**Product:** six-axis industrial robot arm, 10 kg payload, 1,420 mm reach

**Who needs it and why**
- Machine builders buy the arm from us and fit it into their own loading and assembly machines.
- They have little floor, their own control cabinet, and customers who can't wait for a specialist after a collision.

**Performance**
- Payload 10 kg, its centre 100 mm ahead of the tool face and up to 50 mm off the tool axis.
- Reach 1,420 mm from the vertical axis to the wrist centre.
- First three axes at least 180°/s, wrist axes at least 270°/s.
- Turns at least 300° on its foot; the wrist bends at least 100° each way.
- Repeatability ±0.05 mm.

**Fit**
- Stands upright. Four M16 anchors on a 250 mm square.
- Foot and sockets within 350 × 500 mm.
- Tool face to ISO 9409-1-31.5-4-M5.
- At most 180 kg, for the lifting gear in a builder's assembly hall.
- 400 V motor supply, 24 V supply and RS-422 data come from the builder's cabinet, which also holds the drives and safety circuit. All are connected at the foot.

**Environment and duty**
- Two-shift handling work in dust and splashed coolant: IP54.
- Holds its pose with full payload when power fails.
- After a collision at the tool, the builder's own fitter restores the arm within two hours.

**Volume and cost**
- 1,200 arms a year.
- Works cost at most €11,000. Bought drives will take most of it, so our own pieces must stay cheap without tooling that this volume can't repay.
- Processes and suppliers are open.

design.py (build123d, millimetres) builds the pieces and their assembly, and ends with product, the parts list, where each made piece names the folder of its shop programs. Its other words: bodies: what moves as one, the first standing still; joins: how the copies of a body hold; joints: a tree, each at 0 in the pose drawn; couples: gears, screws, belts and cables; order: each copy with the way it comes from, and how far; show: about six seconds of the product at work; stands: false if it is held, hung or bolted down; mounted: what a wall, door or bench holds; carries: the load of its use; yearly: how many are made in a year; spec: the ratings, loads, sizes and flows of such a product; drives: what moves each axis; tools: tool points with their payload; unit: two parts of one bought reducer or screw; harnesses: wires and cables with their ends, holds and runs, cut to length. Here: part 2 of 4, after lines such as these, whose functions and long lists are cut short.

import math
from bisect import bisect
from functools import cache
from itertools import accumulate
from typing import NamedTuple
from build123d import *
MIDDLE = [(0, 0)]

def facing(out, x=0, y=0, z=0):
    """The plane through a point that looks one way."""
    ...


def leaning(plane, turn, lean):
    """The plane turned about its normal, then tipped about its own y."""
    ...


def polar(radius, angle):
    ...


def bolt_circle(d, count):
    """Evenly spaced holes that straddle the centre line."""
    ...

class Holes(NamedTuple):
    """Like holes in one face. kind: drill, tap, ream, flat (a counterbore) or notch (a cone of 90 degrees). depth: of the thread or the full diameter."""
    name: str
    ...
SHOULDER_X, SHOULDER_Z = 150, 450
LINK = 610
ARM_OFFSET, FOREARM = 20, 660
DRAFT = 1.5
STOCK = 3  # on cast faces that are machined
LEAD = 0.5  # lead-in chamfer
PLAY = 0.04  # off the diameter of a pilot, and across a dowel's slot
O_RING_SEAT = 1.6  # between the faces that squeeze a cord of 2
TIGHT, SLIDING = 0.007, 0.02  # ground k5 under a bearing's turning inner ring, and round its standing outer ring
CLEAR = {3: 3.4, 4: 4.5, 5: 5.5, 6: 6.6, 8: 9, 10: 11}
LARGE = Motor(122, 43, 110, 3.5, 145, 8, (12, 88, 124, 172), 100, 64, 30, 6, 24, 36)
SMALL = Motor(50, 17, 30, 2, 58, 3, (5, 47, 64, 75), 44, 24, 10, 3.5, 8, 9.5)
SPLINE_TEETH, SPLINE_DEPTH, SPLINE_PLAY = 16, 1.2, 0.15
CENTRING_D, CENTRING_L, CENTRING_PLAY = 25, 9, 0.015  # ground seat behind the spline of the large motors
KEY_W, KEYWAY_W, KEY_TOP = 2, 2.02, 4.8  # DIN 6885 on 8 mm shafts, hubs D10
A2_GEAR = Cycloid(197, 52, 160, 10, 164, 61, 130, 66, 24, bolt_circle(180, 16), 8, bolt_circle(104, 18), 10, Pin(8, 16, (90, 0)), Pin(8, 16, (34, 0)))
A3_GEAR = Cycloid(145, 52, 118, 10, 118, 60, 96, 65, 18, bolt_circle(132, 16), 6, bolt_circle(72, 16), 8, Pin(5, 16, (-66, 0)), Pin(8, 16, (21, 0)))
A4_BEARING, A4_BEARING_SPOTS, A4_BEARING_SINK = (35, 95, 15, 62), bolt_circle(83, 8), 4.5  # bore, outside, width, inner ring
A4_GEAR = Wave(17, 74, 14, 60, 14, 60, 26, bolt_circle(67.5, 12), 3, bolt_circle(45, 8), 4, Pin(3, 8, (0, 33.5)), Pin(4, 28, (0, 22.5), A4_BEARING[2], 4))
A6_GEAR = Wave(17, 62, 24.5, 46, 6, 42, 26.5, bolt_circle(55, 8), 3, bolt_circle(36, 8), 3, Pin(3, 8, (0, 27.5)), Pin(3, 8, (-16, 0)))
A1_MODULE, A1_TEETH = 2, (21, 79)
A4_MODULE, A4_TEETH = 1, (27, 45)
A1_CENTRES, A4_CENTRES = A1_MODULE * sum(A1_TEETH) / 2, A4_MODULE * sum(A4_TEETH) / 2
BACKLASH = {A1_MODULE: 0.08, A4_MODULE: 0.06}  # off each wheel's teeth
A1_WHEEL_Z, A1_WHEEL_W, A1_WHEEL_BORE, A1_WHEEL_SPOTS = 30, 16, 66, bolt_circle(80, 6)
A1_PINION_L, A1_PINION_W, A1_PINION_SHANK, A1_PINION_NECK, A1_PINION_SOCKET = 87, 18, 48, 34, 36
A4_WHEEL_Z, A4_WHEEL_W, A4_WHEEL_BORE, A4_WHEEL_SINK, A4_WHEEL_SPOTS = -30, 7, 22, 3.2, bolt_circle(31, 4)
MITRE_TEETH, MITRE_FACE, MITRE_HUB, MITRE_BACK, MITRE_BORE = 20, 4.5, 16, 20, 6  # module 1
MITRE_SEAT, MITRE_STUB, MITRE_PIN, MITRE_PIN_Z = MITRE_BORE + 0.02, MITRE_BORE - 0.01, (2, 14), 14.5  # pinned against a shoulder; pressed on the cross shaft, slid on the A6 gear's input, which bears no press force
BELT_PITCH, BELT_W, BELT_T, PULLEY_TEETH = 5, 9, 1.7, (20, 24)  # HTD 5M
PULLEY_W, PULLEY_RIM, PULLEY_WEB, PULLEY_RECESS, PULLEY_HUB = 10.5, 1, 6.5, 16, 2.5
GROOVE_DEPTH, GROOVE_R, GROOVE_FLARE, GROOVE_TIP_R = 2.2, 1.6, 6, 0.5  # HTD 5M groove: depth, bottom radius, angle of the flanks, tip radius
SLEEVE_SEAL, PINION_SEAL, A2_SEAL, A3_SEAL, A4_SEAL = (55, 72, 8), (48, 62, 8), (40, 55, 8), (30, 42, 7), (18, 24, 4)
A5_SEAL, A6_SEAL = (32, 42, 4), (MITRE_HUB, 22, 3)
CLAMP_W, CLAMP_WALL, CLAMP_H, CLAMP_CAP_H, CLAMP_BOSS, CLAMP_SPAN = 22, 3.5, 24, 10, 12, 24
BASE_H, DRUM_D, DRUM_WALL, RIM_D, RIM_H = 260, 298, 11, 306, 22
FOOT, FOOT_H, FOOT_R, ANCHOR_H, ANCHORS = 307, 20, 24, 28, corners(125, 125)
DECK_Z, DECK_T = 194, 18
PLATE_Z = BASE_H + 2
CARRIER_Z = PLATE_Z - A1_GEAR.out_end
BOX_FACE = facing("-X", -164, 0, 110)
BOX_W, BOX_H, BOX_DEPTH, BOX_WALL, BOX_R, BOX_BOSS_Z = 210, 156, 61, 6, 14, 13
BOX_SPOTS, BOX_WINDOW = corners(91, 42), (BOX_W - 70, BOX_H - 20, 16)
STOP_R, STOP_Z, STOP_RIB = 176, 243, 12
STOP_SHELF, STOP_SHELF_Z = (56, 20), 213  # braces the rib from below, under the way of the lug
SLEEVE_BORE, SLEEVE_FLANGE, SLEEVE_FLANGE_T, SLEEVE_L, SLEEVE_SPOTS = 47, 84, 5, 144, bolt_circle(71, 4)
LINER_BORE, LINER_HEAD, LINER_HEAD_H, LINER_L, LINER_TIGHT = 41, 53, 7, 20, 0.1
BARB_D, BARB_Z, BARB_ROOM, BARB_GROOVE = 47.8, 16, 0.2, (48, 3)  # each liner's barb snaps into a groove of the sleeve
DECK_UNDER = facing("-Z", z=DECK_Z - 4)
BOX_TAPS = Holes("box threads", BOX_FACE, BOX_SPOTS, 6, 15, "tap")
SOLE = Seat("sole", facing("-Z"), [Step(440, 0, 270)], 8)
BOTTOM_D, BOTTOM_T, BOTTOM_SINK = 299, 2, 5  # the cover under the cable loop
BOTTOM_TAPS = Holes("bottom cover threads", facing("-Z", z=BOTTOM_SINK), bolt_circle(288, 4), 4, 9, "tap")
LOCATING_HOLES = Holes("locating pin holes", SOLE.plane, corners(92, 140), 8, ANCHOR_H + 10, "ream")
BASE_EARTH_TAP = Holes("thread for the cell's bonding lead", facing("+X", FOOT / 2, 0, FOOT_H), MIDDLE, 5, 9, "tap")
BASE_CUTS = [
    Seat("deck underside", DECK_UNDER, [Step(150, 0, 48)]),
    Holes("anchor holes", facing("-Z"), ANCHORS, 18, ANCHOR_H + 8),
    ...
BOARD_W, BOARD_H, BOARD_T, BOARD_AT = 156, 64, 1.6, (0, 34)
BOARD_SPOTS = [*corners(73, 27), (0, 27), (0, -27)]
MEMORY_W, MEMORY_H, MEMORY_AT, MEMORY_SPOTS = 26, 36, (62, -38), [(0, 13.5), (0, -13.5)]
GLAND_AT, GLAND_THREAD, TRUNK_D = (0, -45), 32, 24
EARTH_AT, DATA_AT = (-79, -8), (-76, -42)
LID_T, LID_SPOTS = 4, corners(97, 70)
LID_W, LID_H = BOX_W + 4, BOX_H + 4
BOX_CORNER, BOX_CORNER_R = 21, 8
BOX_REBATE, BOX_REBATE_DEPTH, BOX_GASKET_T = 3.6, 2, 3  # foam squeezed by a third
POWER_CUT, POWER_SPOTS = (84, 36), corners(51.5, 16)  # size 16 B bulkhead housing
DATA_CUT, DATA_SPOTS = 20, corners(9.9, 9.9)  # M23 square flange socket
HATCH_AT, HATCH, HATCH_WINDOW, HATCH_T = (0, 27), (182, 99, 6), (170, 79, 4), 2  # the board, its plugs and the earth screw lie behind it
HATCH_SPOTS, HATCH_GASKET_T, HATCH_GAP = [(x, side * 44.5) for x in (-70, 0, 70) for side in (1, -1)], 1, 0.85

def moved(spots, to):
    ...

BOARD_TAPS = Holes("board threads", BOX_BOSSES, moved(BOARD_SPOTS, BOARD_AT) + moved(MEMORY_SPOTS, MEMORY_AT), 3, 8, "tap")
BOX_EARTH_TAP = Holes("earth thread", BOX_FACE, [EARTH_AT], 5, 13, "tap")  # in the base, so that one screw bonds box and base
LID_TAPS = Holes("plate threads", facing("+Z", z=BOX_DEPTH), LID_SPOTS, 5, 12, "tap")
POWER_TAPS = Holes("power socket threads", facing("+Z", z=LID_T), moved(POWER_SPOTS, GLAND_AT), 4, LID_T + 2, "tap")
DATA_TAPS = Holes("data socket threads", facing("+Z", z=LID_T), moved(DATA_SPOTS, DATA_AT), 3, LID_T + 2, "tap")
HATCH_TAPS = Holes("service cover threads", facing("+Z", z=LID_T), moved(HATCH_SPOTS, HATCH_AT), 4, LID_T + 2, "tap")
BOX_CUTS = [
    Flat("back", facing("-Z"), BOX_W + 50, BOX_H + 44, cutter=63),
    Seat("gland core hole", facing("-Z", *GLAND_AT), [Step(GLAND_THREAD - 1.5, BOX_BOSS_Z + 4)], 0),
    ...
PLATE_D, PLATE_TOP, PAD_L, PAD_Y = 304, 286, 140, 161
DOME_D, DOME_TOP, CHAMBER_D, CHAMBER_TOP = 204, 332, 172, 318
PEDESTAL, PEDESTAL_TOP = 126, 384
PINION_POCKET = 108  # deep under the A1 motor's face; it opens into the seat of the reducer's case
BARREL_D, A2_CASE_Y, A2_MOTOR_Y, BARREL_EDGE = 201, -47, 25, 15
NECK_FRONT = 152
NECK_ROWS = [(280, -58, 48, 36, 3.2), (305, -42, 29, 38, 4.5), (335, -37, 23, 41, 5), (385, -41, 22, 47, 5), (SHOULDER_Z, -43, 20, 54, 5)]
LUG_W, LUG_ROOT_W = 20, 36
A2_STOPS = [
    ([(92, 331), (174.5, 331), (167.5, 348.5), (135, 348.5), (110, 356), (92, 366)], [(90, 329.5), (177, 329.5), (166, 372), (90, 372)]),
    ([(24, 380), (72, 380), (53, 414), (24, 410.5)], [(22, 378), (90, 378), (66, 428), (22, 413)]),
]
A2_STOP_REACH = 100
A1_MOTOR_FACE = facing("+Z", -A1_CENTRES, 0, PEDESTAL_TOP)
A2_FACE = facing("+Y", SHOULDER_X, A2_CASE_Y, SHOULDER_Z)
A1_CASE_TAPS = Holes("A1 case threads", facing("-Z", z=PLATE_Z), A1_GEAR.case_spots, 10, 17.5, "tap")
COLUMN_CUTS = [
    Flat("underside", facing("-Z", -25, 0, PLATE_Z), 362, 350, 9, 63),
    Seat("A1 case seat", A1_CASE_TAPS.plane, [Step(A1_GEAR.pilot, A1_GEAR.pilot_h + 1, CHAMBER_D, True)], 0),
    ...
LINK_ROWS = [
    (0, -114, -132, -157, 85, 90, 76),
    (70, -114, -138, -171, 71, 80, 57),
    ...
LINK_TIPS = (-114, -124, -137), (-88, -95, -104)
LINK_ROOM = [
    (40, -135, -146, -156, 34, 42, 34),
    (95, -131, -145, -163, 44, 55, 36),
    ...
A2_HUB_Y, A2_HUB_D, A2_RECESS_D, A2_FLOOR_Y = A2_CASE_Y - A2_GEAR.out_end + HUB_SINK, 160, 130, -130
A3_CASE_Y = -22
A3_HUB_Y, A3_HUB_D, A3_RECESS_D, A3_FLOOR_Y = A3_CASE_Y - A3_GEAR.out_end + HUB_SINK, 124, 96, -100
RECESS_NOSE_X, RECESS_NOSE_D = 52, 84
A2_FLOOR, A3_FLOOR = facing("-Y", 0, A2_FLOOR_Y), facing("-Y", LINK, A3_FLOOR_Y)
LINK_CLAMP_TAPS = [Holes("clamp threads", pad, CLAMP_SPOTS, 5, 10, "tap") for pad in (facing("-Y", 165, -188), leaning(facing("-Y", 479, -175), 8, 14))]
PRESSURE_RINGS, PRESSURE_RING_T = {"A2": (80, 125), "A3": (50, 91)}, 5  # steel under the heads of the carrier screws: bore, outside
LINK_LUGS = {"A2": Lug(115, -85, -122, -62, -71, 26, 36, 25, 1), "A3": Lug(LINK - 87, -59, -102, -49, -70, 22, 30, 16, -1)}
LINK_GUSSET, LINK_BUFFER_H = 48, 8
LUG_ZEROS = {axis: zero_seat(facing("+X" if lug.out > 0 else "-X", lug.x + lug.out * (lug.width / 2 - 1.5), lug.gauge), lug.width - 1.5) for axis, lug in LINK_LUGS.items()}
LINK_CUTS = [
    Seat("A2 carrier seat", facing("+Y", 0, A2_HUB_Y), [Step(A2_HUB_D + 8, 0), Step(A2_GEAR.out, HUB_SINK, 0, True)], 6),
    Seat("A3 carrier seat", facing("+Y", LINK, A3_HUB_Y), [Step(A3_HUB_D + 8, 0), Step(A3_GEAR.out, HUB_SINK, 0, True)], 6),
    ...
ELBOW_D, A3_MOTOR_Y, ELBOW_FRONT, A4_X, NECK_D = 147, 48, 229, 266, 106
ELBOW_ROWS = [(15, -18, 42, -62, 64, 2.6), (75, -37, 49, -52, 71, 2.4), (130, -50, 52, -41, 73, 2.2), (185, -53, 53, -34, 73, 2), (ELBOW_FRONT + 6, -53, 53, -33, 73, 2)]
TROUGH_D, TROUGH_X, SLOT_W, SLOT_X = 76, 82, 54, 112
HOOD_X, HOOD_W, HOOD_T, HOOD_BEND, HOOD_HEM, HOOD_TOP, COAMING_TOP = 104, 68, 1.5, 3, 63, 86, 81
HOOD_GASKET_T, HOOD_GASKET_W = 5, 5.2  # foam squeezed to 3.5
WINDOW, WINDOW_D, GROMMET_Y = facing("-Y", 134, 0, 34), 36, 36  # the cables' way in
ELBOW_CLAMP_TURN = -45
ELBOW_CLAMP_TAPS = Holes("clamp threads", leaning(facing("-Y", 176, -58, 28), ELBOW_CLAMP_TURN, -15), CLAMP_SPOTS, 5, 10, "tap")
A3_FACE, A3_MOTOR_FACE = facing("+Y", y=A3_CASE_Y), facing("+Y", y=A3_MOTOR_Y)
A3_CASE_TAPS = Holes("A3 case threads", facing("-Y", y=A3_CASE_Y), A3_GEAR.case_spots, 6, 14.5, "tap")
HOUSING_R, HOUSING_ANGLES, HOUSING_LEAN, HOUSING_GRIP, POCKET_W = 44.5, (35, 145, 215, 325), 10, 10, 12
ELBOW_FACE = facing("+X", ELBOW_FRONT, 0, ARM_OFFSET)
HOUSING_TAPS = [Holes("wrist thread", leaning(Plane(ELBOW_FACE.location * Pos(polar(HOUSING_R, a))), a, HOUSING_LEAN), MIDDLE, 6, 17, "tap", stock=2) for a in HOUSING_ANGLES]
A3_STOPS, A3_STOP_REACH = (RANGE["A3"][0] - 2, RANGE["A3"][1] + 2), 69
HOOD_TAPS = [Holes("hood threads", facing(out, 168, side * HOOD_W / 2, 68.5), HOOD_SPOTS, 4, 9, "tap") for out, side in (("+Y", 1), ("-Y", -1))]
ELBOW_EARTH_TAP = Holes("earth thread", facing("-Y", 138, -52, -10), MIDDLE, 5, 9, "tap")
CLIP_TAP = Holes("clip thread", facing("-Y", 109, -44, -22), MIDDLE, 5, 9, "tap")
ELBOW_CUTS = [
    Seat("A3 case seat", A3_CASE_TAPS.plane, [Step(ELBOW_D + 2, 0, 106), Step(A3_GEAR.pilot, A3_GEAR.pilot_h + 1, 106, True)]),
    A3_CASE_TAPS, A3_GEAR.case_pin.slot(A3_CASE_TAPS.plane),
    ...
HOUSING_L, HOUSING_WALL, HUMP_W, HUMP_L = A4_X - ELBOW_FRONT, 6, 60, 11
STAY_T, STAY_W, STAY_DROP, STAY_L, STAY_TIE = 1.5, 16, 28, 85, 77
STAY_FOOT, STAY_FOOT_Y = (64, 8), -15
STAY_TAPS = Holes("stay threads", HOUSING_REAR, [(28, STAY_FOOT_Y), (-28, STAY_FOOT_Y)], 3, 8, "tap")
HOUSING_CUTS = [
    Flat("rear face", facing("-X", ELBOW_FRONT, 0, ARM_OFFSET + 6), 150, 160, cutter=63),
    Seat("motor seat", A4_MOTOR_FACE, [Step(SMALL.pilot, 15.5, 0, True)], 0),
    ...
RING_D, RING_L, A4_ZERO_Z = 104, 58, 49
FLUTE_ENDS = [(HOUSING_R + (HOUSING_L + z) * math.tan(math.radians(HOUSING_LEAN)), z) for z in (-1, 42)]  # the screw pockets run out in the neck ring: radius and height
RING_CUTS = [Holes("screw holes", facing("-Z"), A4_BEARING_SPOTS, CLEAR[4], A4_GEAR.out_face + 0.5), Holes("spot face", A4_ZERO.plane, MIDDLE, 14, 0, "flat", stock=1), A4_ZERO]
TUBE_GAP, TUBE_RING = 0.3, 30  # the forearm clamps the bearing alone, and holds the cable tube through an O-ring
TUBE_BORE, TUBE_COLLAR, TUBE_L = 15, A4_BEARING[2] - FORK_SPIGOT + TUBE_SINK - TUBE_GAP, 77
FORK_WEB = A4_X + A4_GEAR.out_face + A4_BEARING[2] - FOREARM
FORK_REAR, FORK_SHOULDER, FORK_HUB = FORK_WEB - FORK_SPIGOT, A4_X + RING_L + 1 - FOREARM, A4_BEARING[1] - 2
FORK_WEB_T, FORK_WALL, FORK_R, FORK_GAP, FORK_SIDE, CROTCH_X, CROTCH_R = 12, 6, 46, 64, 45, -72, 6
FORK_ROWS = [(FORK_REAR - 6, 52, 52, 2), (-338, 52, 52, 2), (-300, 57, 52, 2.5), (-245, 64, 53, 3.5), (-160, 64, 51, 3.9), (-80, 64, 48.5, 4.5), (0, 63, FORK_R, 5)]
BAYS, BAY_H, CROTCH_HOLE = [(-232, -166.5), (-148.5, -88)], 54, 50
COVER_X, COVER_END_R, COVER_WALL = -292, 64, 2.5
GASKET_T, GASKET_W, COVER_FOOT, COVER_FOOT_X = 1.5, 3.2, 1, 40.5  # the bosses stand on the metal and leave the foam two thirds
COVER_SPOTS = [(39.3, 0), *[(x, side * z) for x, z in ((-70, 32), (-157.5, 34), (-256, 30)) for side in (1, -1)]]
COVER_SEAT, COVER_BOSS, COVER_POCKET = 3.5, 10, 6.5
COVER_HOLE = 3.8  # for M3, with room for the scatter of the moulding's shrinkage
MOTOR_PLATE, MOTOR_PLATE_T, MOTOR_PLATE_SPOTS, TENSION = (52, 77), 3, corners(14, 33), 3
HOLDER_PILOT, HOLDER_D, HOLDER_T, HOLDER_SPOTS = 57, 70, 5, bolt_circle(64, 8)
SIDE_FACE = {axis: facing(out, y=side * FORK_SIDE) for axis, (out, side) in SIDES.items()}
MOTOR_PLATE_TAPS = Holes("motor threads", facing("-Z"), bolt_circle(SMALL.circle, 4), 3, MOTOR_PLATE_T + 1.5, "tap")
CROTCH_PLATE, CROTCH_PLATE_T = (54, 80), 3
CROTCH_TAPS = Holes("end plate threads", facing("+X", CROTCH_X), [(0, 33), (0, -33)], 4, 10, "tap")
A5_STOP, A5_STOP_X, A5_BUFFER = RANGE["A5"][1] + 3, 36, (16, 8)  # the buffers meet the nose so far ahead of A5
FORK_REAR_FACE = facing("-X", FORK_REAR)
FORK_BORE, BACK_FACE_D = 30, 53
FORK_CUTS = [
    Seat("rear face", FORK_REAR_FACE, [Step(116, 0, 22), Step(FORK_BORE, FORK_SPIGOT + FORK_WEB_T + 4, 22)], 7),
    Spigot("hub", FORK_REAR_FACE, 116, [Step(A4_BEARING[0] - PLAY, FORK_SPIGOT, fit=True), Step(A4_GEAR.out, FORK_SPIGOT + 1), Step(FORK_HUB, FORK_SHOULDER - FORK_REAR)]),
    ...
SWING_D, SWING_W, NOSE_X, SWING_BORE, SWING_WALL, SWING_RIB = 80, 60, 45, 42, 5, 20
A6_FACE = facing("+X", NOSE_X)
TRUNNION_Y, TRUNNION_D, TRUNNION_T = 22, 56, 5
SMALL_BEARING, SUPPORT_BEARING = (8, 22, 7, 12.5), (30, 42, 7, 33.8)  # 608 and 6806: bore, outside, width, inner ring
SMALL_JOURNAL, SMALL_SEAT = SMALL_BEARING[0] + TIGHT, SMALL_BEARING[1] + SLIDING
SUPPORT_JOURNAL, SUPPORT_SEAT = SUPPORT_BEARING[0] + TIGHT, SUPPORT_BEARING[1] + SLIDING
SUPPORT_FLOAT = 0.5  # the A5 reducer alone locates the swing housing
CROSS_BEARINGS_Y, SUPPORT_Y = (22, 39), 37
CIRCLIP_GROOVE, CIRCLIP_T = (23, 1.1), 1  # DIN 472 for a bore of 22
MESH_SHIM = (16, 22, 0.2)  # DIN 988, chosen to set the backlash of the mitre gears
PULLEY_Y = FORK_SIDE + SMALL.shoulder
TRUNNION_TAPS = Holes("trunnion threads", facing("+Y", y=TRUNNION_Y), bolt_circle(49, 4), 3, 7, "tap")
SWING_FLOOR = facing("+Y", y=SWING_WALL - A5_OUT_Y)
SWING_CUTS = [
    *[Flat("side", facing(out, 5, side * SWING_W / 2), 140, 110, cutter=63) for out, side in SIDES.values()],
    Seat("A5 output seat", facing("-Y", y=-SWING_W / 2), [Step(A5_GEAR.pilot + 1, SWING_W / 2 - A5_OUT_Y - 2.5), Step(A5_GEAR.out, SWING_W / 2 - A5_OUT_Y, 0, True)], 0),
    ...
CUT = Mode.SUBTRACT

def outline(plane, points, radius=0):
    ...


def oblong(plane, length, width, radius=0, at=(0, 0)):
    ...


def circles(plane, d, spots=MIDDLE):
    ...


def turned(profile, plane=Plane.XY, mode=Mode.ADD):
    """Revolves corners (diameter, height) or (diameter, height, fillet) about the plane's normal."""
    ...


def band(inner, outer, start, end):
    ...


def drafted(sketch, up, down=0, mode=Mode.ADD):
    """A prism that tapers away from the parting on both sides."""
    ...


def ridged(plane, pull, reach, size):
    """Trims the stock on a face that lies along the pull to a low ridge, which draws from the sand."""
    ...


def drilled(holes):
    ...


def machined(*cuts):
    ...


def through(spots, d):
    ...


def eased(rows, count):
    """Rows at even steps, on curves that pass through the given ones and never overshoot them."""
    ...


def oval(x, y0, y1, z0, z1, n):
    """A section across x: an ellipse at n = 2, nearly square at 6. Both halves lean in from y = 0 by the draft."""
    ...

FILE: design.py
def faceted(x, inner, crease, outer, w_inner, w_crease, w_outer):
    """A section of the link arm: six faces with blended edges; the inner and outer face are crowned for draft."""
    crown, edges = math.tan(math.radians(DRAFT)), []
    for side in (1, -1):
        points = [Vector(x, y, side * z) for y, z in ((inner + crown * w_inner, 0), (inner, w_inner), (crease, w_crease), (outer, w_outer), (outer - crown * w_outer, 0))]
        last = points[0]
        for before, corner, after in zip(points, points[1:], points[2:]):
            start, end = (corner + (p - corner) * (4 / ((p - corner).length + 12)) for p in (before, after))
            edges += [Edge.make_line(last, start), Edge.make_bezier(start, corner, end)]
            last = end
        edges.append(Edge.make_line(last, points[-1]))
    return Wire(edges)


def lofted(section, rows, count=16):
    return Solid.make_loft([section(*row) for row in eased(rows, count)])


def spur(module, teeth, plane=Plane.XY):
    """Involute teeth of 20 degrees, one of them on +x."""
    pitch, pressure = module * teeth / 2, math.radians(20)
    base, root, tip = pitch * math.cos(pressure), pitch - 1.25 * module, pitch + module
    start = max(base, root)
    radii = [start + (tip - start) * f for f in (0, 0.15, 0.4, 0.7, 1)]

    def half(r):
        roll = math.acos(min(base / r, 1))
        return math.degrees((math.pi * module / 2 - BACKLASH[module]) / (2 * pitch) + math.tan(pressure) - pressure - math.tan(roll) + roll)

    edges, step = [], 360 / teeth
    for a in (k * step for k in range(teeth)):
        for side in (-1, 1):
            edges.append(Edge.make_spline([Vector(polar(r, a + side * half(r))) for r in radii]))
            if root < base:
                edges.append(Edge.make_line(polar(root, a + side * half(base)), polar(base, a + side * half(base))))
        edges.append(Edge.make_three_point_arc(*(polar(tip, a + side * half(tip)) for side in (-1, 0, 1))))
        edges.append(Edge.make_three_point_arc(*(polar(root, a + turn) for turn in (half(start), step / 2, step - half(start)))))
    return plane * Face(Wire(edges))


def spline_corners(d):
    step, root = 360 / SPLINE_TEETH, d / 2 - SPLINE_DEPTH
    return [polar(r, (k + f) * step) for k in range(SPLINE_TEETH) for r, f in ((root, -0.35), (d / 2, -0.15), (d / 2, 0.15), (root, 0.35))]


def spline(plane, d):
    return outline(plane, spline_corners(d))


def keyway(start, end):
    extrude(oblong(Plane.XY.offset(start), KEY_TOP + 0.2, KEYWAY_W, at=((KEY_TOP + 0.2) / 2, 0)), end - start, mode=CUT)


def keyed_end(start, end):
    """The key and the centre thread that a bought 8 mm shaft comes with."""
    extrude(oblong(Plane.XY.offset(start), KEY_TOP, KEY_W, at=(KEY_TOP / 2, 0)), end - start)
    drilled(Holes("centre thread", Plane.XY.offset(end), MIDDLE, 3, 9, "tap"))


def cross_hole(z):
    """For the pin of a mitre gear, along y."""
    extrude(circles(facing("+Y", z=z), MITRE_PIN[0]), MITRE_HUB, both=True, mode=CUT)


def hex_socket(top, key, depth):
    extrude(outline(Plane.XY.offset(top), bolt_circle(key / math.cos(math.pi / 6), 6)), -depth, mode=CUT)


# ---------------------------------------------------------------- base


@cache
def base_casting():
    with BuildPart() as part:
        half, taper = FOOT / 2, FOOT / 2 * math.tan(math.radians(DRAFT))
        plan = [(half, half - taper), (0, half), (-half, half - taper), (-half, taper - half), (0, -half), (half, taper - half)]
        turned([(0, -8), (430, -8), (430, FOOT_H - 3), (DRUM_D + 3, FOOT_H + 6, 12), (DRUM_D, BASE_H - RIM_H - 3), (RIM_D, BASE_H - RIM_H, 2), (RIM_D, BASE_H + 8), (0, BASE_H + 8)])
        # raised corners for the anchors
        for side in (1, -1):
            drafted(outline(Plane.YZ, band(side * 96, side * (half + 20), 0, ANCHOR_H + 6), 8), half + 5, half + 5)
        extrude(outline(Plane.XY.offset(-9), plan, FOOT_R), BASE_H + 18, mode=Mode.INTERSECT)
        ridged(facing("-Z"), "+X", half + 1, FOOT + 2)
        ridged(facing("+Z", z=BASE_H), "+X", half + 1, FOOT + 2)
        # neck for the connector box and rib of the A1 stop
        drafted(oblong(BOX_FACE.offset(-85), BOX_W + 5, BOX_H + 19, BOX_R, (0, -7)), 85)
        drafted(oblong(facing("-X", 5 - DRUM_D / 2, 0, STOP_Z - 6), STOP_RIB + 1, 40, 4), STOP_R + 15 - DRUM_D / 2)
        drafted(oblong(facing("-X", 8 - DRUM_D / 2, 0, STOP_SHELF_Z), *STOP_SHELF, 6), STOP_R + 19 - DRUM_D / 2)
    return part.part


@cache
def base_room():
    """The rooms under and over the deck that carries the A1 reducer."""
    bore, under, top = DRUM_D - 2 * DRUM_WALL, DECK_UNDER.origin.Z - STOCK, CARRIER_Z + 4 + STOCK
    with BuildPart() as part:
        turned([(0, -10), (bore, -10), (bore, DECK_Z, 10), (156, DECK_Z, 5), (142, under), (48, under), (48, top), (170, top), (184, DECK_Z + DECK_T, 5), (bore, DECK_Z + DECK_T, 10), (bore, BASE_H + 10), (0, BASE_H + 10)])
        extrude(oblong(BOX_FACE.offset(1), *BOX_WINDOW), -91)
    return part.part


def make_base():
    with BuildPart() as part:
        add(base_casting())
        add(base_room(), mode=CUT)
        machined(SOLE, LOCATING_HOLES, BOX_TAPS, BOX_EARTH_TAP, BASE_EARTH_TAP, *BASE_CUTS)
    return part.part


def make_bottom_cover():
    with BuildPart() as part:
        extrude(circles(Plane.XY, BOTTOM_D), BOTTOM_T)
        through(BOTTOM_TAPS.spots, CLEAR[4])
    return part.part


BOX_RIM = Plane.XY.offset(BOX_DEPTH + STOCK)


@cache
def box_casting():
    with BuildPart() as part:
        drafted(oblong(BOX_RIM, LID_W, LID_H, BOX_R), 0, BOX_DEPTH + 2 * STOCK)
    return part.part


def box_mouth(plane, grow=0):
    """The opening of the box, or a line that far outside it."""
    u, v, notch = LID_W / 2 - BOX_WALL + grow, LID_H / 2 - BOX_WALL + grow, BOX_CORNER + grow * (2 - math.sqrt(2))
    return outline(plane, [(u, v - notch), (u - notch, v), (notch - u, v), (-u, v - notch), (-u, notch - v), (notch - u, -v), (u - notch, -v), (u, notch - v)], BOX_CORNER_R + grow)


@cache
def box_room():
    with BuildPart() as part:
        drafted(box_mouth(BOX_RIM), 0, BOX_DEPTH + STOCK - BOX_WALL)
        fillet(part.edges().filter_by_position(Axis.Z, BOX_WALL - 0.1, BOX_WALL + 0.1), 3)
        for d, spots in ((10, BOARD_TAPS.spots), (15, [*BOX_SPOTS, EARTH_AT]), (GLAND_THREAD + 12, [GLAND_AT])):
            for u, v in spots:
                turned([(0, BOX_WALL - 1), (d + 4, BOX_WALL - 1), (d, BOX_BOSS_Z - 3), (d - 1, BOX_BOSS_Z + 2), (0, BOX_BOSS_Z + 2)], facing("+Z", u, v), CUT)
    return part.part


def make_connector_box():
    with BuildPart() as part:
        add(box_casting())
        add(box_room(), mode=CUT)
        machined(*BOX_CUTS, BOARD_TAPS)
        extrude(box_mouth(LID_TAPS.plane, BOX_REBATE), -BOX_REBATE_DEPTH, mode=CUT)
    return part.part


def make_box_gasket():
    with BuildPart() as part:
        extrude(box_mouth(Plane.XY, BOX_REBATE - 0.3), BOX_GASKET_T)
        extrude(box_mouth(Plane.XY), BOX_GASKET_T, mode=CUT)
    return part.part


def make_connector_plate():
    with BuildPart() as part:
        with BuildSketch():
            RectangleRounded(LID_W, LID_H, BOX_R)
            with Locations(GLAND_AT):
                RectangleRounded(*POWER_CUT, 2, mode=CUT)
            with Locations(HATCH_AT):
                RectangleRounded(*HATCH_WINDOW, mode=CUT)
        extrude(amount=LID_T)
        through([DATA_AT], DATA_CUT)
        through(LID_SPOTS, CLEAR[5])
        machined(POWER_TAPS, DATA_TAPS, HATCH_TAPS)
    return part.part


def make_service_cover():
    with BuildPart() as part:
        extrude(oblong(Plane.XY, *HATCH), HATCH_T)
        through(HATCH_SPOTS, CLEAR[4])
    return part.part


def make_service_gasket():
    with BuildPart() as part:
        extrude(oblong(Plane.XY, *HATCH), HATCH_GASKET_T)
        extrude(oblong(Plane.XY, *HATCH_WINDOW), HATCH_GASKET_T, mode=CUT)
        through(HATCH_SPOTS, CLEAR[4])
    return part.part


def make_resolver_board():
    with BuildPart() as part:
        extrude(oblong(Plane.XY, BOARD_W, BOARD_H), BOARD_T)
        through(BOARD_SPOTS, 3.2)
    return part.part


def make_memory_board():
    with BuildPart() as part:
        extrude(oblong(Plane.XY, MEMORY_W, MEMORY_H), BOARD_T)
        through(MEMORY_SPOTS, 3.2)
    return part.part


SLEEVE_D = SLEEVE_SEAL[0] - PLAY
SLEEVE_OUTSIDE = [(SLEEVE_FLANGE, -SLEEVE_FLANGE_T), (SLEEVE_FLANGE, 0), (SLEEVE_D, 0), (SLEEVE_D, SLEEVE_L - 2), (SLEEVE_D - 2, SLEEVE_L)]
SLEEVE_INSIDE = [(SLEEVE_BORE + 3, SLEEVE_L), (SLEEVE_BORE, SLEEVE_L - 3), (SLEEVE_BORE, 3 - SLEEVE_FLANGE_T), (SLEEVE_BORE + 4, -SLEEVE_FLANGE_T)]
SLEEVE_GROOVES = [mouth.offset(BARB_ROOM - BARB_Z - BARB_GROOVE[1]) for mouth in (facing("+Z", z=SLEEVE_L), facing("-Z", z=-SLEEVE_FLANGE_T))]


def make_cable_sleeve():
    with BuildPart() as part:
        turned(SLEEVE_OUTSIDE + SLEEVE_INSIDE)
        for flank in SLEEVE_GROOVES:
            extrude(circles(flank, BARB_GROOVE[0]), BARB_GROOVE[1], mode=CUT)
        through(SLEEVE_SPOTS, CLEAR[5])
    return part.part


LINER_D = SLEEVE_BORE + LINER_TIGHT
LINER_OUTSIDE = [(SLEEVE_BORE - 1, -LINER_L), (BARB_D, -BARB_Z - 1), (BARB_D, -BARB_Z), (LINER_D, -BARB_Z), (LINER_D, 0), (LINER_HEAD, 0), (LINER_HEAD, LINER_HEAD_H)]
LINER_INSIDE = [(LINER_HEAD - 3, LINER_HEAD_H), (LINER_BORE + 5, LINER_HEAD_H - 2), (LINER_BORE + 2, 1), (LINER_BORE, -5), (LINER_BORE, 8 - LINER_L), (LINER_BORE + 3, -LINER_L)]


def make_sleeve_liner():
    """One in each mouth keeps the cables off the steel of the sleeve."""
    with BuildPart() as part:
        turned(LINER_OUTSIDE + LINER_INSIDE)
    return part.part


# ---------------------------------------------------------------- column


@cache
def column_casting():
    parting, rear, under = Plane.XZ, -A1_CENTRES - PEDESTAL / 2, PLATE_Z - 7
    with BuildPart() as part:
        turned([(0, under - 1), (PLATE_D, under - 1), (PLATE_D, PLATE_TOP, 4), (DOME_D, PLATE_TOP + 8, 8), (DOME_D - 6, DOME_TOP - 6, 12), (0, DOME_TOP + 4)])
        drafted(outline(parting, band(-PAD_L / 2 - 4, PAD_L / 2 + 4, under - 1, PLATE_TOP + 6), 8), PAD_Y + STOCK, PAD_Y + STOCK)
        # pedestal of the A1 motor
        turned([(0, -110), (100, -110), (100, -98), (86, -90, 6), (86, -52, 20), (120, -22), (0, -22)], A1_MOTOR_FACE)
        drafted(outline(parting, band(rear, rear + PEDESTAL, PEDESTAL_TOP - 30, PEDESTAL_TOP + 4), 5), PEDESTAL / 2, PEDESTAL / 2)
        ridged(A1_CASE_TAPS.plane, "+Y", PAD_Y + 5, PLATE_D + 40)
        drafted(oblong(facing("+Y", -66, PEDESTAL / 2 - 1, 368), 50, 22, 5), 2 + STOCK)
        # shoulder barrel on its neck
        slim = 2 * math.tan(math.radians(DRAFT))
        turned([(0, A2_CASE_Y - STOCK), (BARREL_D + slim * (A2_CASE_Y - STOCK), A2_CASE_Y - STOCK), (BARREL_D, 0), (BARREL_D - slim * (A2_MOTOR_Y + STOCK), A2_MOTOR_Y + STOCK, BARREL_EDGE), (0, A2_MOTOR_Y + STOCK)], facing("+Y", SHOULDER_X, 0, SHOULDER_Z))
        add(lofted(oval, [(z, y0, y1, -NECK_FRONT - 2, -back, n) for z, y0, y1, back, n in NECK_ROWS], 12), rotation=(0, -90, 0))
        # A2 stops in front and behind, and the lug of the A1 stop
        for block, root in A2_STOPS:
            drafted(outline(parting, block, 4), A2_STOP_REACH)
            drafted(outline(parting, root, 5), -A2_CASE_Y - 1)
        drafted(outline(parting, [(140, PLATE_Z + 3), (STOP_R - 16, PLATE_Z + 3), (STOP_R - 16, STOP_Z - 16), (STOP_R + 15, STOP_Z - 16), (STOP_R + 15, PLATE_Z), (STOP_R - 2, PLATE_TOP - 5), (140, PLATE_TOP - 5)], 5), LUG_W / 2 + 1.5, LUG_W / 2 + 1.5)
        drafted(outline(parting, band(135, STOP_R - 8, PLATE_Z + 1, PLATE_TOP - 4.5), 5), LUG_ROOT_W / 2, LUG_ROOT_W / 2)
    return part.part


@cache
def column_rooms():
    """The gear chambers of A1 and A2."""
    with BuildPart() as first:
        turned([(0, PLATE_Z - 10), (CHAMBER_D, PLATE_Z - 10), (CHAMBER_D, CHAMBER_TOP, 5), (52, CHAMBER_TOP), (52, DOME_TOP + 6), (0, DOME_TOP + 6)])
        turned([(0, -PINION_POCKET), (58, -PINION_POCKET, 4), (58, -26, 4), (46, -26), (46, 6), (0, 6)], A1_MOTOR_FACE)
    with BuildPart() as second:
        turned([(0, -5), (152, -5), (152, 45, 1.5), (40, 45), (40, 77), (0, 77)], A2_FACE)
    return first.part, second.part


def make_rotating_column():
    with BuildPart() as part:
        add(column_casting())
        add(column_rooms(), mode=CUT)
        machined(*COLUMN_CUTS)
    return part.part


def bore_profile(d, start, end):
    """A bore with a lead-in at both ends, from its end back to its start."""
    return [(d + 2 * LEAD, end), (d, end - LEAD), (d, start + LEAD), (d + 2 * LEAD, start)]


def make_a1_wheel():
    with BuildPart() as part:
        extrude(spur(A1_MODULE, A1_TEETH[1]), A1_WHEEL_W, dir=(0, 0, 1))
        turned([(0, 0), (0, A1_WHEEL_W), *bore_profile(A1_WHEEL_BORE, 0, A1_WHEEL_W)], mode=CUT)
        through(A1_WHEEL_SPOTS, CLEAR[5])
    return part.part


A1_PINION_OUTSIDE = [(A1_PINION_NECK, A1_PINION_W), (A1_PINION_NECK, A1_PINION_L - 44), (A1_PINION_SHANK, A1_PINION_L - 30), (A1_PINION_SHANK, A1_PINION_L - LEAD), (A1_PINION_SHANK - 2 * LEAD, A1_PINION_L)]
A1_PINION_PILOT, A1_PINION_SPLINE_L = 21.5, 31


def make_a1_pinion():
    top = Plane.XY.offset(A1_PINION_L)
    with BuildPart() as part:
        extrude(spur(A1_MODULE, A1_TEETH[0]), A1_PINION_W, dir=(0, 0, 1))
        turned([(0, A1_PINION_W), *A1_PINION_OUTSIDE, (0, A1_PINION_L)])
        extrude(circles(top, A1_PINION_PILOT), -A1_PINION_SOCKET, mode=CUT)
        extrude(spline(top, LARGE.shaft), -A1_PINION_SPLINE_L, mode=CUT)
        extrude(circles(top, CENTRING_D), -CENTRING_L - 1, mode=CUT)
        through(MIDDLE, CLEAR[8])
    return part.part


# ---------------------------------------------------------------- link arm


def link_end(row, tip, way):
    """Rows that round a hub off, from its axis to its tip."""
    turns = [math.radians(a) for a in (12, 24, 36, 48, 58, 68, 76, 82, 86)]
    return [(row[0] + way * row[5] * math.sin(t), *(y + (end - y) * math.sin(t) for y, end in zip(row[1:4], tip)), *(w * math.cos(t) for w in row[4:])) for t in turns]


@cache
def link_casting():
    with BuildPart() as part:
        add(lofted(faceted, [*link_end(LINK_ROWS[0], LINK_TIPS[0], -1)[::-1], *LINK_ROWS, *link_end(LINK_ROWS[-1], LINK_TIPS[1], 1)], 48))
        for face, d in ((facing("+Y", 0, A2_HUB_Y), A2_HUB_D), (facing("+Y", LINK, A3_HUB_Y), A3_HUB_D)):
            extrude(circles(face, d), 9, both=True)
            ridged(face, "+Z", d / 2 + 1, d + 2)
        for taps in LINK_CLAMP_TAPS:
            (x, y, _), drop = taps.plane.origin, 16 * taps.plane.z_dir.X
            drafted(outline(Plane.XY, moved([(-16, 40), (-16, -STOCK - drop), (16, drop - STOCK), (16, 40)], (x, y)), 2), CLAMP_SPAN + 9, CLAMP_SPAN + 9)
        for lug in LINK_LUGS.values():
            inner, outer, half = lug.x - lug.out * lug.width / 2, lug.x + lug.out * lug.width / 2, lug.thickness / 2 + 1.5
            drafted(outline(Plane.XY, [(inner, lug.root - 8), (inner, lug.tip), (outer, lug.tip), (outer, lug.gauge - 7), (outer + lug.out * LINK_GUSSET, lug.root), (outer + lug.out * LINK_GUSSET, lug.root - 8)], 4), half, half)
    return part.part


@cache
def link_room():
    """The hollow of the arm, which opens into the screw recesses of both hubs."""
    with BuildPart() as part:
        add(lofted(faceted, LINK_ROOM))
        for floor, d in ((A2_FLOOR, A2_RECESS_D), (A3_FLOOR, A3_RECESS_D)):
            turned([(0, STOCK), (d, STOCK, 2), (d, 60), (0, 70)], floor)
        turned([(0, 16), (RECESS_NOSE_D, 16), (RECESS_NOSE_D, 56), (0, 63)], facing("-Y", RECESS_NOSE_X, A2_FLOOR_Y))
    return part.part


def make_link_arm():
    with BuildPart() as part:
        add(link_casting())
        add(link_room(), mode=CUT)
        machined(*LINK_CUTS, *LUG_ZEROS.values())
    return part.part


def pressure_ring(axis, gear):
    with BuildPart() as part:
        turned(band(*PRESSURE_RINGS[axis], 0, PRESSURE_RING_T))
        through(gear.out_spots, CLEAR[gear.out_screw])
    return part.part


def make_a2_pressure_ring():
    return pressure_ring("A2", A2_GEAR)


def make_a3_pressure_ring():
    return pressure_ring("A3", A3_GEAR)


# ---------------------------------------------------------------- elbow


def a3_stop_face(angle, side):
    """Where the face of an A3 buffer lies in the elbow at that angle, less what the draft takes on the way to it."""
    lug = LINK_LUGS["A3"]
    face = lug.thickness / 2 + LINK_BUFFER_H + lug.y * math.tan(math.radians(DRAFT))
    return [(p.X, p.Z) for p in ((Rot(0, -angle, 0) * Pos(lug.x - LINK + along, 0, side * face)).position for along in (13, -13))]


@cache
def elbow_casting():
    parting, face, slim = Plane.XZ, A3_CASE_Y - STOCK, 2 * math.tan(math.radians(DRAFT))
    with BuildPart() as part:
        add(lofted(oval, ELBOW_ROWS, 12))
        drafted(outline(parting, band(HOOD_X + HOOD_T + 1, ELBOW_FRONT + 8, ARM_OFFSET, COAMING_TOP + STOCK), 3), HOOD_W / 2 + 2, HOOD_W / 2 + 2)
        # block of the A3 stop, and pad of the conduit clamp
        drafted(outline(parting, a3_stop_face(A3_STOPS[0], 1) + a3_stop_face(A3_STOPS[1], -1)[::-1], 2), A3_STOP_REACH)
        x, y, z = ELBOW_CLAMP_TAPS.plane.origin
        drafted(oblong(leaning(facing("-Y", x, 0, z), ELBOW_CLAMP_TURN, 0), CLAMP_W + 6, 2 * CLAMP_SPAN + 18, 8), 5 - y)
        turned([(0, STOCK), (ELBOW_D + 3, STOCK), (ELBOW_D + 3 + 60 * slim, STOCK + 60), (0, STOCK + 60)], A3_CASE_TAPS.plane, CUT)
        turned([(0, face), (ELBOW_D + slim * face, face), (ELBOW_D, 0), (ELBOW_D - 3, 20, 30), (110, A3_MOTOR_Y + STOCK), (0, A3_MOTOR_Y + STOCK)], facing("+Y"))
        for taps in (ELBOW_EARTH_TAP, CLIP_TAP):
            turned([(0, -16), (22, -16), (16, 2), (0, 2)], taps.plane)
        ridged(ELBOW_FACE, "+Y", NECK_D / 2 + 4, NECK_D + 20)
    return part.part


@cache
def elbow_rooms():
    """The A3 gear chamber, and the trough for the A4 motor with its window."""
    with BuildPart() as chamber:
        turned([(0, -5), (110, -5), (110, 28, 10), (84, 46, 4), (28, 46), (28, 75), (0, 75)], A3_FACE)
    with BuildPart() as trough:
        turned([(0, TROUGH_X), (54, TROUGH_X, 8), (TROUGH_D, TROUGH_X + 40, 30), (TROUGH_D, ELBOW_FRONT + 10), (0, ELBOW_FRONT + 10)], facing("+X", z=ARM_OFFSET))
        extrude(outline(Plane.XY.offset(ARM_OFFSET), band(SLOT_X, ELBOW_FRONT + 16, -SLOT_W / 2, SLOT_W / 2), 6), COAMING_TOP + 2 * STOCK - ARM_OFFSET)
        extrude(circles(WINDOW, WINDOW_D), 54)
        for taps in HOUSING_TAPS:
            turned([(0, -25), (15, -25, 4), (15, 14), (0, 14)], taps.plane, CUT)
    return chamber.part, trough.part


def make_elbow_housing():
    with BuildPart() as part:
        add(elbow_casting())
        add(elbow_rooms(), mode=CUT)
        machined(*ELBOW_CUTS, *HOUSING_TAPS)
    return part.part


@cache
def gear_housing_casting():
    rear, length = ELBOW_FACE.offset(-STOCK), HOUSING_L + 2 * STOCK
    top = HOOD_TOP - ARM_OFFSET
    with BuildPart() as part:
        turned([(0, 0), (NECK_D, 0), (NECK_D - 2, length), (0, length)], rear)
        loft([outline(rear.offset(x), band(-w / 2, w / 2, 10, h), 8) for x, w, h in ((0, HUMP_W, top), (STOCK + HUMP_L, HUMP_W - 2, top - 1), (length - 5, 30, 48))], ruled=True)
        turned([(0, HOUSING_WALL + 2 * STOCK), (48, HOUSING_WALL + 2 * STOCK, 4), (52, length), (0, length)], rear, CUT)
    return part.part


def make_gear_housing():
    with BuildPart() as part:
        add(gear_housing_casting())
        machined(*HOUSING_CUTS)
    return part.part


RING_OUTSIDE = [(RING_D, 0), (RING_D, RING_L - LEAD), (RING_D - 2 * LEAD, RING_L)]

RING_INSIDE = [*bore_profile(A4_BEARING[1] + SLIDING, 0, RING_L)[:2], (A4_BEARING[1] + SLIDING, A4_GEAR.out_face), (A4_GEAR.d + PLAY, A4_GEAR.out_face), *bore_profile(A4_GEAR.d + PLAY, 0, RING_L)[2:]]


def make_neck_ring():
    """Centres the A4 bearing on the gear's case, and shrouds the forearm's hub."""
    with BuildPart() as part:
        turned(RING_OUTSIDE + RING_INSIDE)
        machined(*RING_CUTS)
        (start, low), (end, high) = FLUTE_ENDS
        for a in HOUSING_ANGLES:
            run = Vector(*polar(end - start, a), high - low)
            extrude(circles(Plane.XY.offset(low), POCKET_W, [polar(start, a)]), run.length, dir=run, mode=CUT)
    return part.part


def bent(plane, outer, inner, radius, thickness):
    """The section of a bent sheet between its outer and inner corners."""
    with BuildSketch(plane) as sketch:
        add(outline(Plane.XY, [*outer, *inner[::-1]]))
        for points, r in ((outer, radius + thickness), (inner, radius)):
            fillet([sketch.vertices().sort_by_distance((*p, 0))[0] for p in points[1:-1]], r)
    return sketch.sketch


HOOD_FRONT, HOOD_SIDES_X, HOOD_FLAP_W, HOOD_FLAP_Z = ELBOW_FRONT - 0.5, HOOD_X + 6, HOOD_W - 2 * HOOD_BEND - 2, HOOD_TOP - 10


def make_motor_hood():
    w, t, top = HOOD_W / 2, HOOD_T, HOOD_TOP
    with BuildPart() as part:
        outer, inner = [(-w - t, HOOD_HEM), (-w - t, top), (w + t, top), (w + t, HOOD_HEM)], [(-w, HOOD_HEM), (-w, top - t), (w, top - t), (w, HOOD_HEM)]
        extrude(bent(facing("+X", HOOD_SIDES_X), outer, inner, HOOD_BEND, t), HOOD_FRONT - HOOD_SIDES_X)
        outer, inner = [(HOOD_X, HOOD_FLAP_Z), (HOOD_X, top), (HOOD_SIDES_X, top)], [(HOOD_X + t, HOOD_FLAP_Z), (HOOD_X + t, top - t), (HOOD_SIDES_X, top - t)]
        extrude(bent(Plane.XZ, outer, inner, HOOD_BEND, t), HOOD_FLAP_W / 2, both=True)
        for taps in HOOD_TAPS:
            extrude(circles(taps.plane, CLEAR[4], taps.spots), t, mode=CUT)
    return part.part


def make_hood_gasket():
    """Lies on the coaming and, in front, on the A4 motor's flange."""
    w = HOOD_GASKET_W
    with BuildPart() as part:
        extrude(outline(Plane.XY, band(SLOT_X - w, ELBOW_FRONT, -SLOT_W / 2 - w, SLOT_W / 2 + w), 3), HOOD_GASKET_T)
        extrude(outline(Plane.XY, band(SLOT_X, ELBOW_FRONT - w, -SLOT_W / 2, SLOT_W / 2), 6), HOOD_GASKET_T, mode=CUT)
    return part.part


STAY_NOTCH = 5  # keeps the tie in its place


def make_cable_stay():
    t = STAY_T
    with BuildPart() as part:
        outer, inner = [(STAY_FOOT_Y, 0), (-STAY_DROP - t, 0), (-STAY_DROP - t, STAY_L)], [(STAY_FOOT_Y, t), (-STAY_DROP, t), (-STAY_DROP, STAY_L)]
        extrude(bent(Plane.YZ, outer, inner, t, t), STAY_W / 2, both=True)
        extrude(oblong(Plane.XY, *STAY_FOOT, 3.5, (0, STAY_FOOT_Y)), t)
        extrude(circles(Plane.XY, CLEAR[3], STAY_TAPS.spots), t, mode=CUT)
        extrude(circles(Plane.XZ, STAY_NOTCH, [(side * STAY_W / 2, STAY_TIE) for side in (1, -1)]), STAY_DROP + t, mode=CUT)
    return part.part


A4_WHEEL_CUTS = [Holes("screw holes", facing("-Z"), A4_WHEEL_SPOTS, CLEAR[3], A4_WHEEL_W + 0.5), Holes("counterbores", facing("-Z"), A4_WHEEL_SPOTS, 6, A4_WHEEL_SINK, "flat")]


def make_a4_wheel():
    with BuildPart() as part:
        extrude(spur(A4_MODULE, A4_TEETH[1]), A4_WHEEL_W, dir=(0, 0, 1))
        turned([(0, 0), (0, A4_WHEEL_W), *bore_profile(A4_WHEEL_BORE, 0, A4_WHEEL_W)], mode=CUT)
        machined(*A4_WHEEL_CUTS)
    return part.part


def keyed_bore(start):
    """The bore of a pulley or pinion on an 8 mm shaft, with the recess for the end screw."""
    return [(PULLEY_RECESS, PULLEY_W), (PULLEY_RECESS, PULLEY_WEB), (SMALL.shaft, PULLEY_WEB), (SMALL.shaft, start + 0.3), (SMALL.shaft + 0.6, start)]


def make_a4_pinion():
    with BuildPart() as part:
        extrude(spur(A4_MODULE, A4_TEETH[0]), PULLEY_W, dir=(0, 0, 1))
        turned([(0, 0), (0, PULLEY_W), *keyed_bore(0)], mode=CUT)
        keyway(0, PULLEY_WEB)
    return part.part


TUBE_STEP = O_RING_SEAT - TUBE_GAP
TUBE_OUTSIDE = [(TUBE_RING, 0), (TUBE_RING, TUBE_STEP), (A4_BEARING[0] - PLAY - 2 * LEAD, TUBE_STEP), (A4_BEARING[0] - PLAY, TUBE_STEP + LEAD),
                (A4_BEARING[0] - PLAY, TUBE_COLLAR), (A4_SEAL[0], TUBE_COLLAR), (A4_SEAL[0], TUBE_L - 1), (A4_SEAL[0] - 0.6, TUBE_L)]
TUBE_INSIDE = [(TUBE_BORE + 1.4, TUBE_L), (TUBE_BORE, TUBE_L - 3), (TUBE_BORE, 12), (TUBE_BORE + 3, 5), (TUBE_BORE + 11, 0)]


def make_cable_tube():
    """Its collar centres the gear's output in the A4 bearing; both mouths are flared."""
    with BuildPart() as part:
        turned(TUBE_OUTSIDE + TUBE_INSIDE)
    return part.part


# ---------------------------------------------------------------- forearm


@cache
def fork_skin(wall=0):
    """Forearm and covers as one body, or the room a wall further in."""
    _, a, b, n = FORK_ROWS[-1]
    rows = [(x, w - wall, h - wall, full) for x, w, h, full in FORK_ROWS]
    for t in map(math.radians, (12, 24, 36, 46, 56, 64, 72, 78)):
        rows.append(((b - wall) * math.sin(t), (a - wall) * (1 - math.sin(t) ** n) ** (1 / n), (b - wall) * math.cos(t), n - 1.5 * math.sin(t) ** 2))
    return lofted(oval, [(x, -w, w, -h, h, full) for x, w, h, full in rows], 56)


def cover_plan(plane, inset=0):
    """All that lies ahead of a cover's rounded rear end."""
    r = COVER_END_R - inset
    with BuildSketch(plane) as sketch:
        with Locations((COVER_X + COVER_END_R + 200, 0)):
            SlotCenterToCenter(400, 2 * r)
    return sketch.sketch


@cache
def fork_casting():
    with BuildPart() as part:
        add(fork_skin())
        for face in SIDE_FACE.values():
            drafted(cover_plan(face.offset(STOCK + 20), 2), 0, 20, CUT)
        ridged(FORK_REAR_FACE, "+Y", NECK_D / 2, NECK_D + 4)
    return part.part


@cache
def fork_room():
    start, end = FORK_WEB + FORK_WEB_T + 2, CROTCH_X - 8
    rows = [(start, 38, 38, 2), *[(x, w - FORK_WALL, h - FORK_WALL, n) for x, w, h, n in FORK_ROWS[2:5]], (end, 58, 41, 4.5)]
    with BuildPart() as part:
        add(lofted(oval, [(x, -w, w, -h, h, n) for x, w, h, n in rows], 12))
        extrude(outline(Plane.XZ, band(FORK_REAR, 0, -60, 60)), FORK_SIDE - 8, both=True, mode=Mode.INTERSECT)
        for bay in BAYS:
            extrude(outline(Plane.XZ, band(*bay, -BAY_H / 2, BAY_H / 2), 5), FORK_SIDE + STOCK, both=True)
        extrude(oblong(facing("+X", end - 2), CROTCH_HOLE, CROTCH_HOLE, 14), 14)
        extrude(outline(Plane.XY, band(CROTCH_X + 2, FORK_R + 20, -FORK_GAP / 2, FORK_GAP / 2), CROTCH_R - 2), 60, both=True)
        extrude(circles(Plane.XZ, 50), FORK_SIDE + STOCK, both=True)
        turned(band(0, 22, FORK_REAR - start - 2, 8), FORK_REAR_FACE)
    return part.part


def make_forearm():
    with BuildPart() as part:
        add(fork_casting())
        for face in SIDE_FACE.values():
            extrude(cover_plan(face, -0.5), 25, mode=CUT)
        add(fork_room(), mode=CUT)
        machined(*FORK_CUTS, CROTCH_TAPS)
        extrude(circles(facing("+X", FORK_WEB + FORK_WEB_T), BACK_FACE_D), 4, mode=CUT)
    return part.part


COVER_FACE = SIDE_FACE["A5"].offset(COVER_FOOT)


@cache
def cover_outside():
    with BuildPart() as part:
        add(fork_skin())
        drafted(cover_plan(COVER_FACE), 25, mode=Mode.INTERSECT)
        extrude(circles(COVER_FACE, COVER_BOSS - 1, COVER_SPOTS) & outline(COVER_FACE, band(COVER_X, COVER_FOOT_X, -50, 50)), COVER_FOOT, dir=-COVER_FACE.z_dir)
        extrude(circles(COVER_FACE.offset(COVER_SEAT), COVER_POCKET, COVER_SPOTS), 20, taper=-DRAFT, mode=CUT)
    return part.part


@cache
def cover_room():
    below = SIDE_FACE["A5"].offset(-1)
    with BuildPart() as part:
        add(fork_skin(COVER_WALL))
        drafted(cover_plan(below, COVER_WALL), 25, mode=Mode.INTERSECT)
        fillet(part.faces().sort_by(Axis.X)[0].edges().sort_by(Axis.Y)[0], COVER_WALL / 2)
        extrude(circles(below, COVER_BOSS, COVER_SPOTS), 25, taper=-DRAFT, mode=CUT)
        extrude(circles(below, COVER_HOLE, COVER_SPOTS), COVER_FOOT + COVER_SEAT + 1)
    return part.part


def make_wrist_cover():
    with BuildPart() as part:
        add(cover_outside())
        add(cover_room(), mode=CUT)
    return part.part


def make_cover_gasket():
    face = SIDE_FACE["A5"]
    outer, inner = ((fork_skin(inset) & cover_plan(face, inset).face()).faces()[0] for inset in (0, GASKET_W))
    with BuildPart() as part:
        extrude(outer, GASKET_T, dir=face.z_dir)
        extrude(inner, GASKET_T, dir=face.z_dir, mode=CUT)
    return part.part


def a5_buffer_seat(side):
    """In the end plate: the face that lies a buffer's height off the nose, when A5 is at its stop."""
    nose = Rot(0, side * A5_STOP, 0) * facing("+Z" if side > 0 else "-Z", A5_STOP_X, 0, -side * (A6_GEAR.d / 2 + A5_BUFFER[1])).location
    return Plane(CROTCH_TAPS.plane.location.inverse() * nose)


def end_plate_half(side):
    """Corners (y, z) of the section, from its foot to the ridge."""
    low, high = (a5_buffer_seat(side).from_local_coords((way * (A5_BUFFER[0] / 2 + 1), 0, 0)) for way in (1, -1))
    edge = -side * CROTCH_PLATE[1] / 2
    return [(edge, 0), (edge, CROTCH_PLATE_T), (low.Y, CROTCH_PLATE_T), (low.Y, low.Z), (high.Y, high.Z)]


END_PLATE_SECTION = end_plate_half(-1) + end_plate_half(1)[::-1]
A5_BUFFER_TAPS = [Holes("buffer thread", a5_buffer_seat(side), MIDDLE, 8, 11, "tap") for side in (1, -1)]


def make_end_plate():
    """Closes the forearm, and carries the buffers of A5."""
    with BuildPart() as part:
        extrude(outline(Plane.YZ, END_PLATE_SECTION), CROTCH_PLATE[0] / 2, both=True)
        through(CROTCH_TAPS.spots, CLEAR[4])
        machined(*A5_BUFFER_TAPS)
    return part.part


def make_motor_plate():
    with BuildPart() as part:
        with BuildSketch():
            RectangleRounded(*MOTOR_PLATE, 5)
            Circle(SMALL.pilot / 2 + 0.15, mode=CUT)
            with Locations(*MOTOR_PLATE_SPOTS):
                SlotCenterToCenter(TENSION, CLEAR[4], mode=CUT)
        extrude(amount=MOTOR_PLATE_T)
        machined(MOTOR_PLATE_TAPS)
    return part.part


def pulley_d(teeth):
    """Over the teeth: the belt's cords lie 0.57 further out."""
    return round(teeth * BELT_PITCH / math.pi - 1.14, 2)


def pulley_outside(teeth, hub):
    d = pulley_d(teeth)
    return [(12, -hub), (12, 0)] * bool(hub) + [(d + 5, 0), (d + 5, PULLEY_RIM), (d, PULLEY_RIM), (d, PULLEY_W)]


def groove_side(teeth, inset=0):
    """One side of the groove on +x, or a line that far inside it: the centres of its bottom and tip, both ends of its flank, and its end on the rim."""
    r, along, out = pulley_d(teeth) / 2, Vector(polar(1, GROOVE_FLARE)), Vector(polar(1, 90 + GROOVE_FLARE))
    bottom = Vector(r - GROOVE_DEPTH + GROOVE_R, 0)
    start = bottom + out * (GROOVE_R + GROOVE_TIP_R)
    tip = start + along * (math.sqrt((r - GROOVE_TIP_R) ** 2 - start.dot(out) ** 2) - start.dot(along))
    return bottom, tip, bottom + out * (GROOVE_R - inset), tip - out * (GROOVE_TIP_R + inset), tip + tip.normalized() * (GROOVE_TIP_R + inset)


def pulley_teeth(teeth):
    r, (_, _, low, high, rim) = pulley_d(teeth) / 2, groove_side(teeth)
    flank = [Edge.make_line(low, high), Edge.make_tangent_arc(high, high - low, rim)]
    bottom = Edge.make_three_point_arc((low.X, -low.Y), (r - GROOVE_DEPTH, 0), low)
    land = Edge.make_three_point_arc(rim, polar(r, 180 / teeth), Vector(rim.X, -rim.Y).rotate(Axis.Z, 360 / teeth))
    pitch = [*(edge.mirror(Plane.XZ) for edge in flank), bottom, *flank, land]
    return Face(Wire([edge.rotate(Axis.Z, k * 360 / teeth) for k in range(teeth) for edge in pitch]))


def pulley(teeth, hub):
    with BuildPart() as part:
        turned([(0, -hub), *pulley_outside(teeth, hub)[:-2], (0, PULLEY_RIM)])
        extrude(pulley_teeth(teeth), PULLEY_W, dir=(0, 0, 1))
        turned([(0, -hub), (0, PULLEY_W), *keyed_bore(-hub)], mode=CUT)
        keyway(-hub, PULLEY_WEB)
    return part.part


def make_motor_pulley():
    return pulley(PULLEY_TEETH[0], 0)


def make_wrist_pulley():
    return pulley(PULLEY_TEETH[1], PULLEY_HUB)


CAP_H, CAP_SEAT = PULLEY_W - PULLEY_WEB + 0.1, 2
CAP_OUTSIDE = [(PULLEY_RECESS - 1.2, 0), (PULLEY_RECESS - 0.2, LEAD), (PULLEY_RECESS - 0.2, CAP_H), (35, CAP_H), (35, CAP_H + PULLEY_RIM)]
CAP_INSIDE = [(9, CAP_H + PULLEY_RIM), (9, CAP_SEAT), (CLEAR[3], CAP_SEAT), (CLEAR[3], 0)]


def make_pulley_cap():
    """Clamps a motor pulley, and is its outer flange."""
    with BuildPart() as part:
        turned(CAP_OUTSIDE + CAP_INSIDE)
    return part.part


# ---------------------------------------------------------------- wrist


@cache
def swing_casting():
    with BuildPart() as part:
        side = SWING_W / 2 + STOCK
        turned([(0, -side - 6), (SWING_D - 2, -side - 6), (SWING_D, 0), (SWING_D - 2, side + 6), (0, side + 6)], facing("+Y"))
        extrude(circles(facing("+X"), A6_GEAR.d), NOSE_X + 5)
        fillet(part.edges(Select.NEW), 4)
        extrude(circles(Plane.XZ, 2 * SWING_D), side, both=True, mode=Mode.INTERSECT)
        drafted(outline(Plane.XZ, band(-SWING_D / 2 - 2, -SWING_D / 4, -SWING_RIB / 2, SWING_RIB / 2), 3), side - 1, side - 1)
        ridged(A6_FACE, "+Y", side, SWING_D)
    return part.part


@cache
def swing_room():
    with BuildPart() as part:
        extrude(circles(SWING_FLOOR.offset(STOCK), 36), SWING_W - 16)
        extrude(circles(facing("+X"), 18), NOSE_X + 6)
    return part.part


def make_swing_housing():
    with BuildPart() as part:
        add(swing_casting())
        machined(*SWING_CUTS)
    return part.part


TRUNNION_START, TRUNNION_FLOOR, TRUNNION_END = TRUNNION_Y - 5, CROSS_BEARINGS_Y[1] + SMALL_BEARING[2] + MESH_SHIM[2], PULLEY_Y - 0.8
TRUNNION_OUTSIDE = [
    (SWING_BORE - PLAY - 2 * LEAD, TRUNNION_START), (SWING_BORE - PLAY, TRUNNION_START + LEAD), (SWING_BORE - PLAY, TRUNNION_Y), (TRUNNION_D, TRUNNION_Y), (TRUNNION_D, TRUNNION_Y + TRUNNION_T),
    (A5_SEAL[0], TRUNNION_Y + TRUNNION_T), (A5_SEAL[0], SUPPORT_Y - 1), (A5_SEAL[0] - LEAD, SUPPORT_Y),
    (SUPPORT_JOURNAL, SUPPORT_Y), (SUPPORT_JOURNAL, TRUNNION_END - LEAD), (SUPPORT_BEARING[0] - 2 * LEAD, TRUNNION_END)]
TRUNNION_INSIDE = [(18, TRUNNION_END), (18, TRUNNION_FLOOR), (SMALL_SEAT, TRUNNION_FLOOR), (SMALL_SEAT, TRUNNION_START + LEAD), (SMALL_BEARING[1] + 2 * LEAD, TRUNNION_START)]


def make_trunnion():
    """Carries the swing housing in the left prong, and the A6 cross shaft inside it."""
    with BuildPart() as part:
        turned(TRUNNION_OUTSIDE + TRUNNION_INSIDE)
        extrude(circles(Plane.XY.offset(CROSS_BEARINGS_Y[0]), CIRCLIP_GROOVE[0]), -CIRCLIP_GROOVE[1], mode=CUT)
        through(TRUNNION_TAPS.spots, CLEAR[3])
    return part.part


HOLDER_START, HOLDER_Y, HOLDER_FLOOR, HOLDER_END = FORK_GAP / 2, FORK_SIDE - HOLDER_T, SUPPORT_Y + SUPPORT_BEARING[2] + SUPPORT_FLOAT, FORK_SIDE + 2
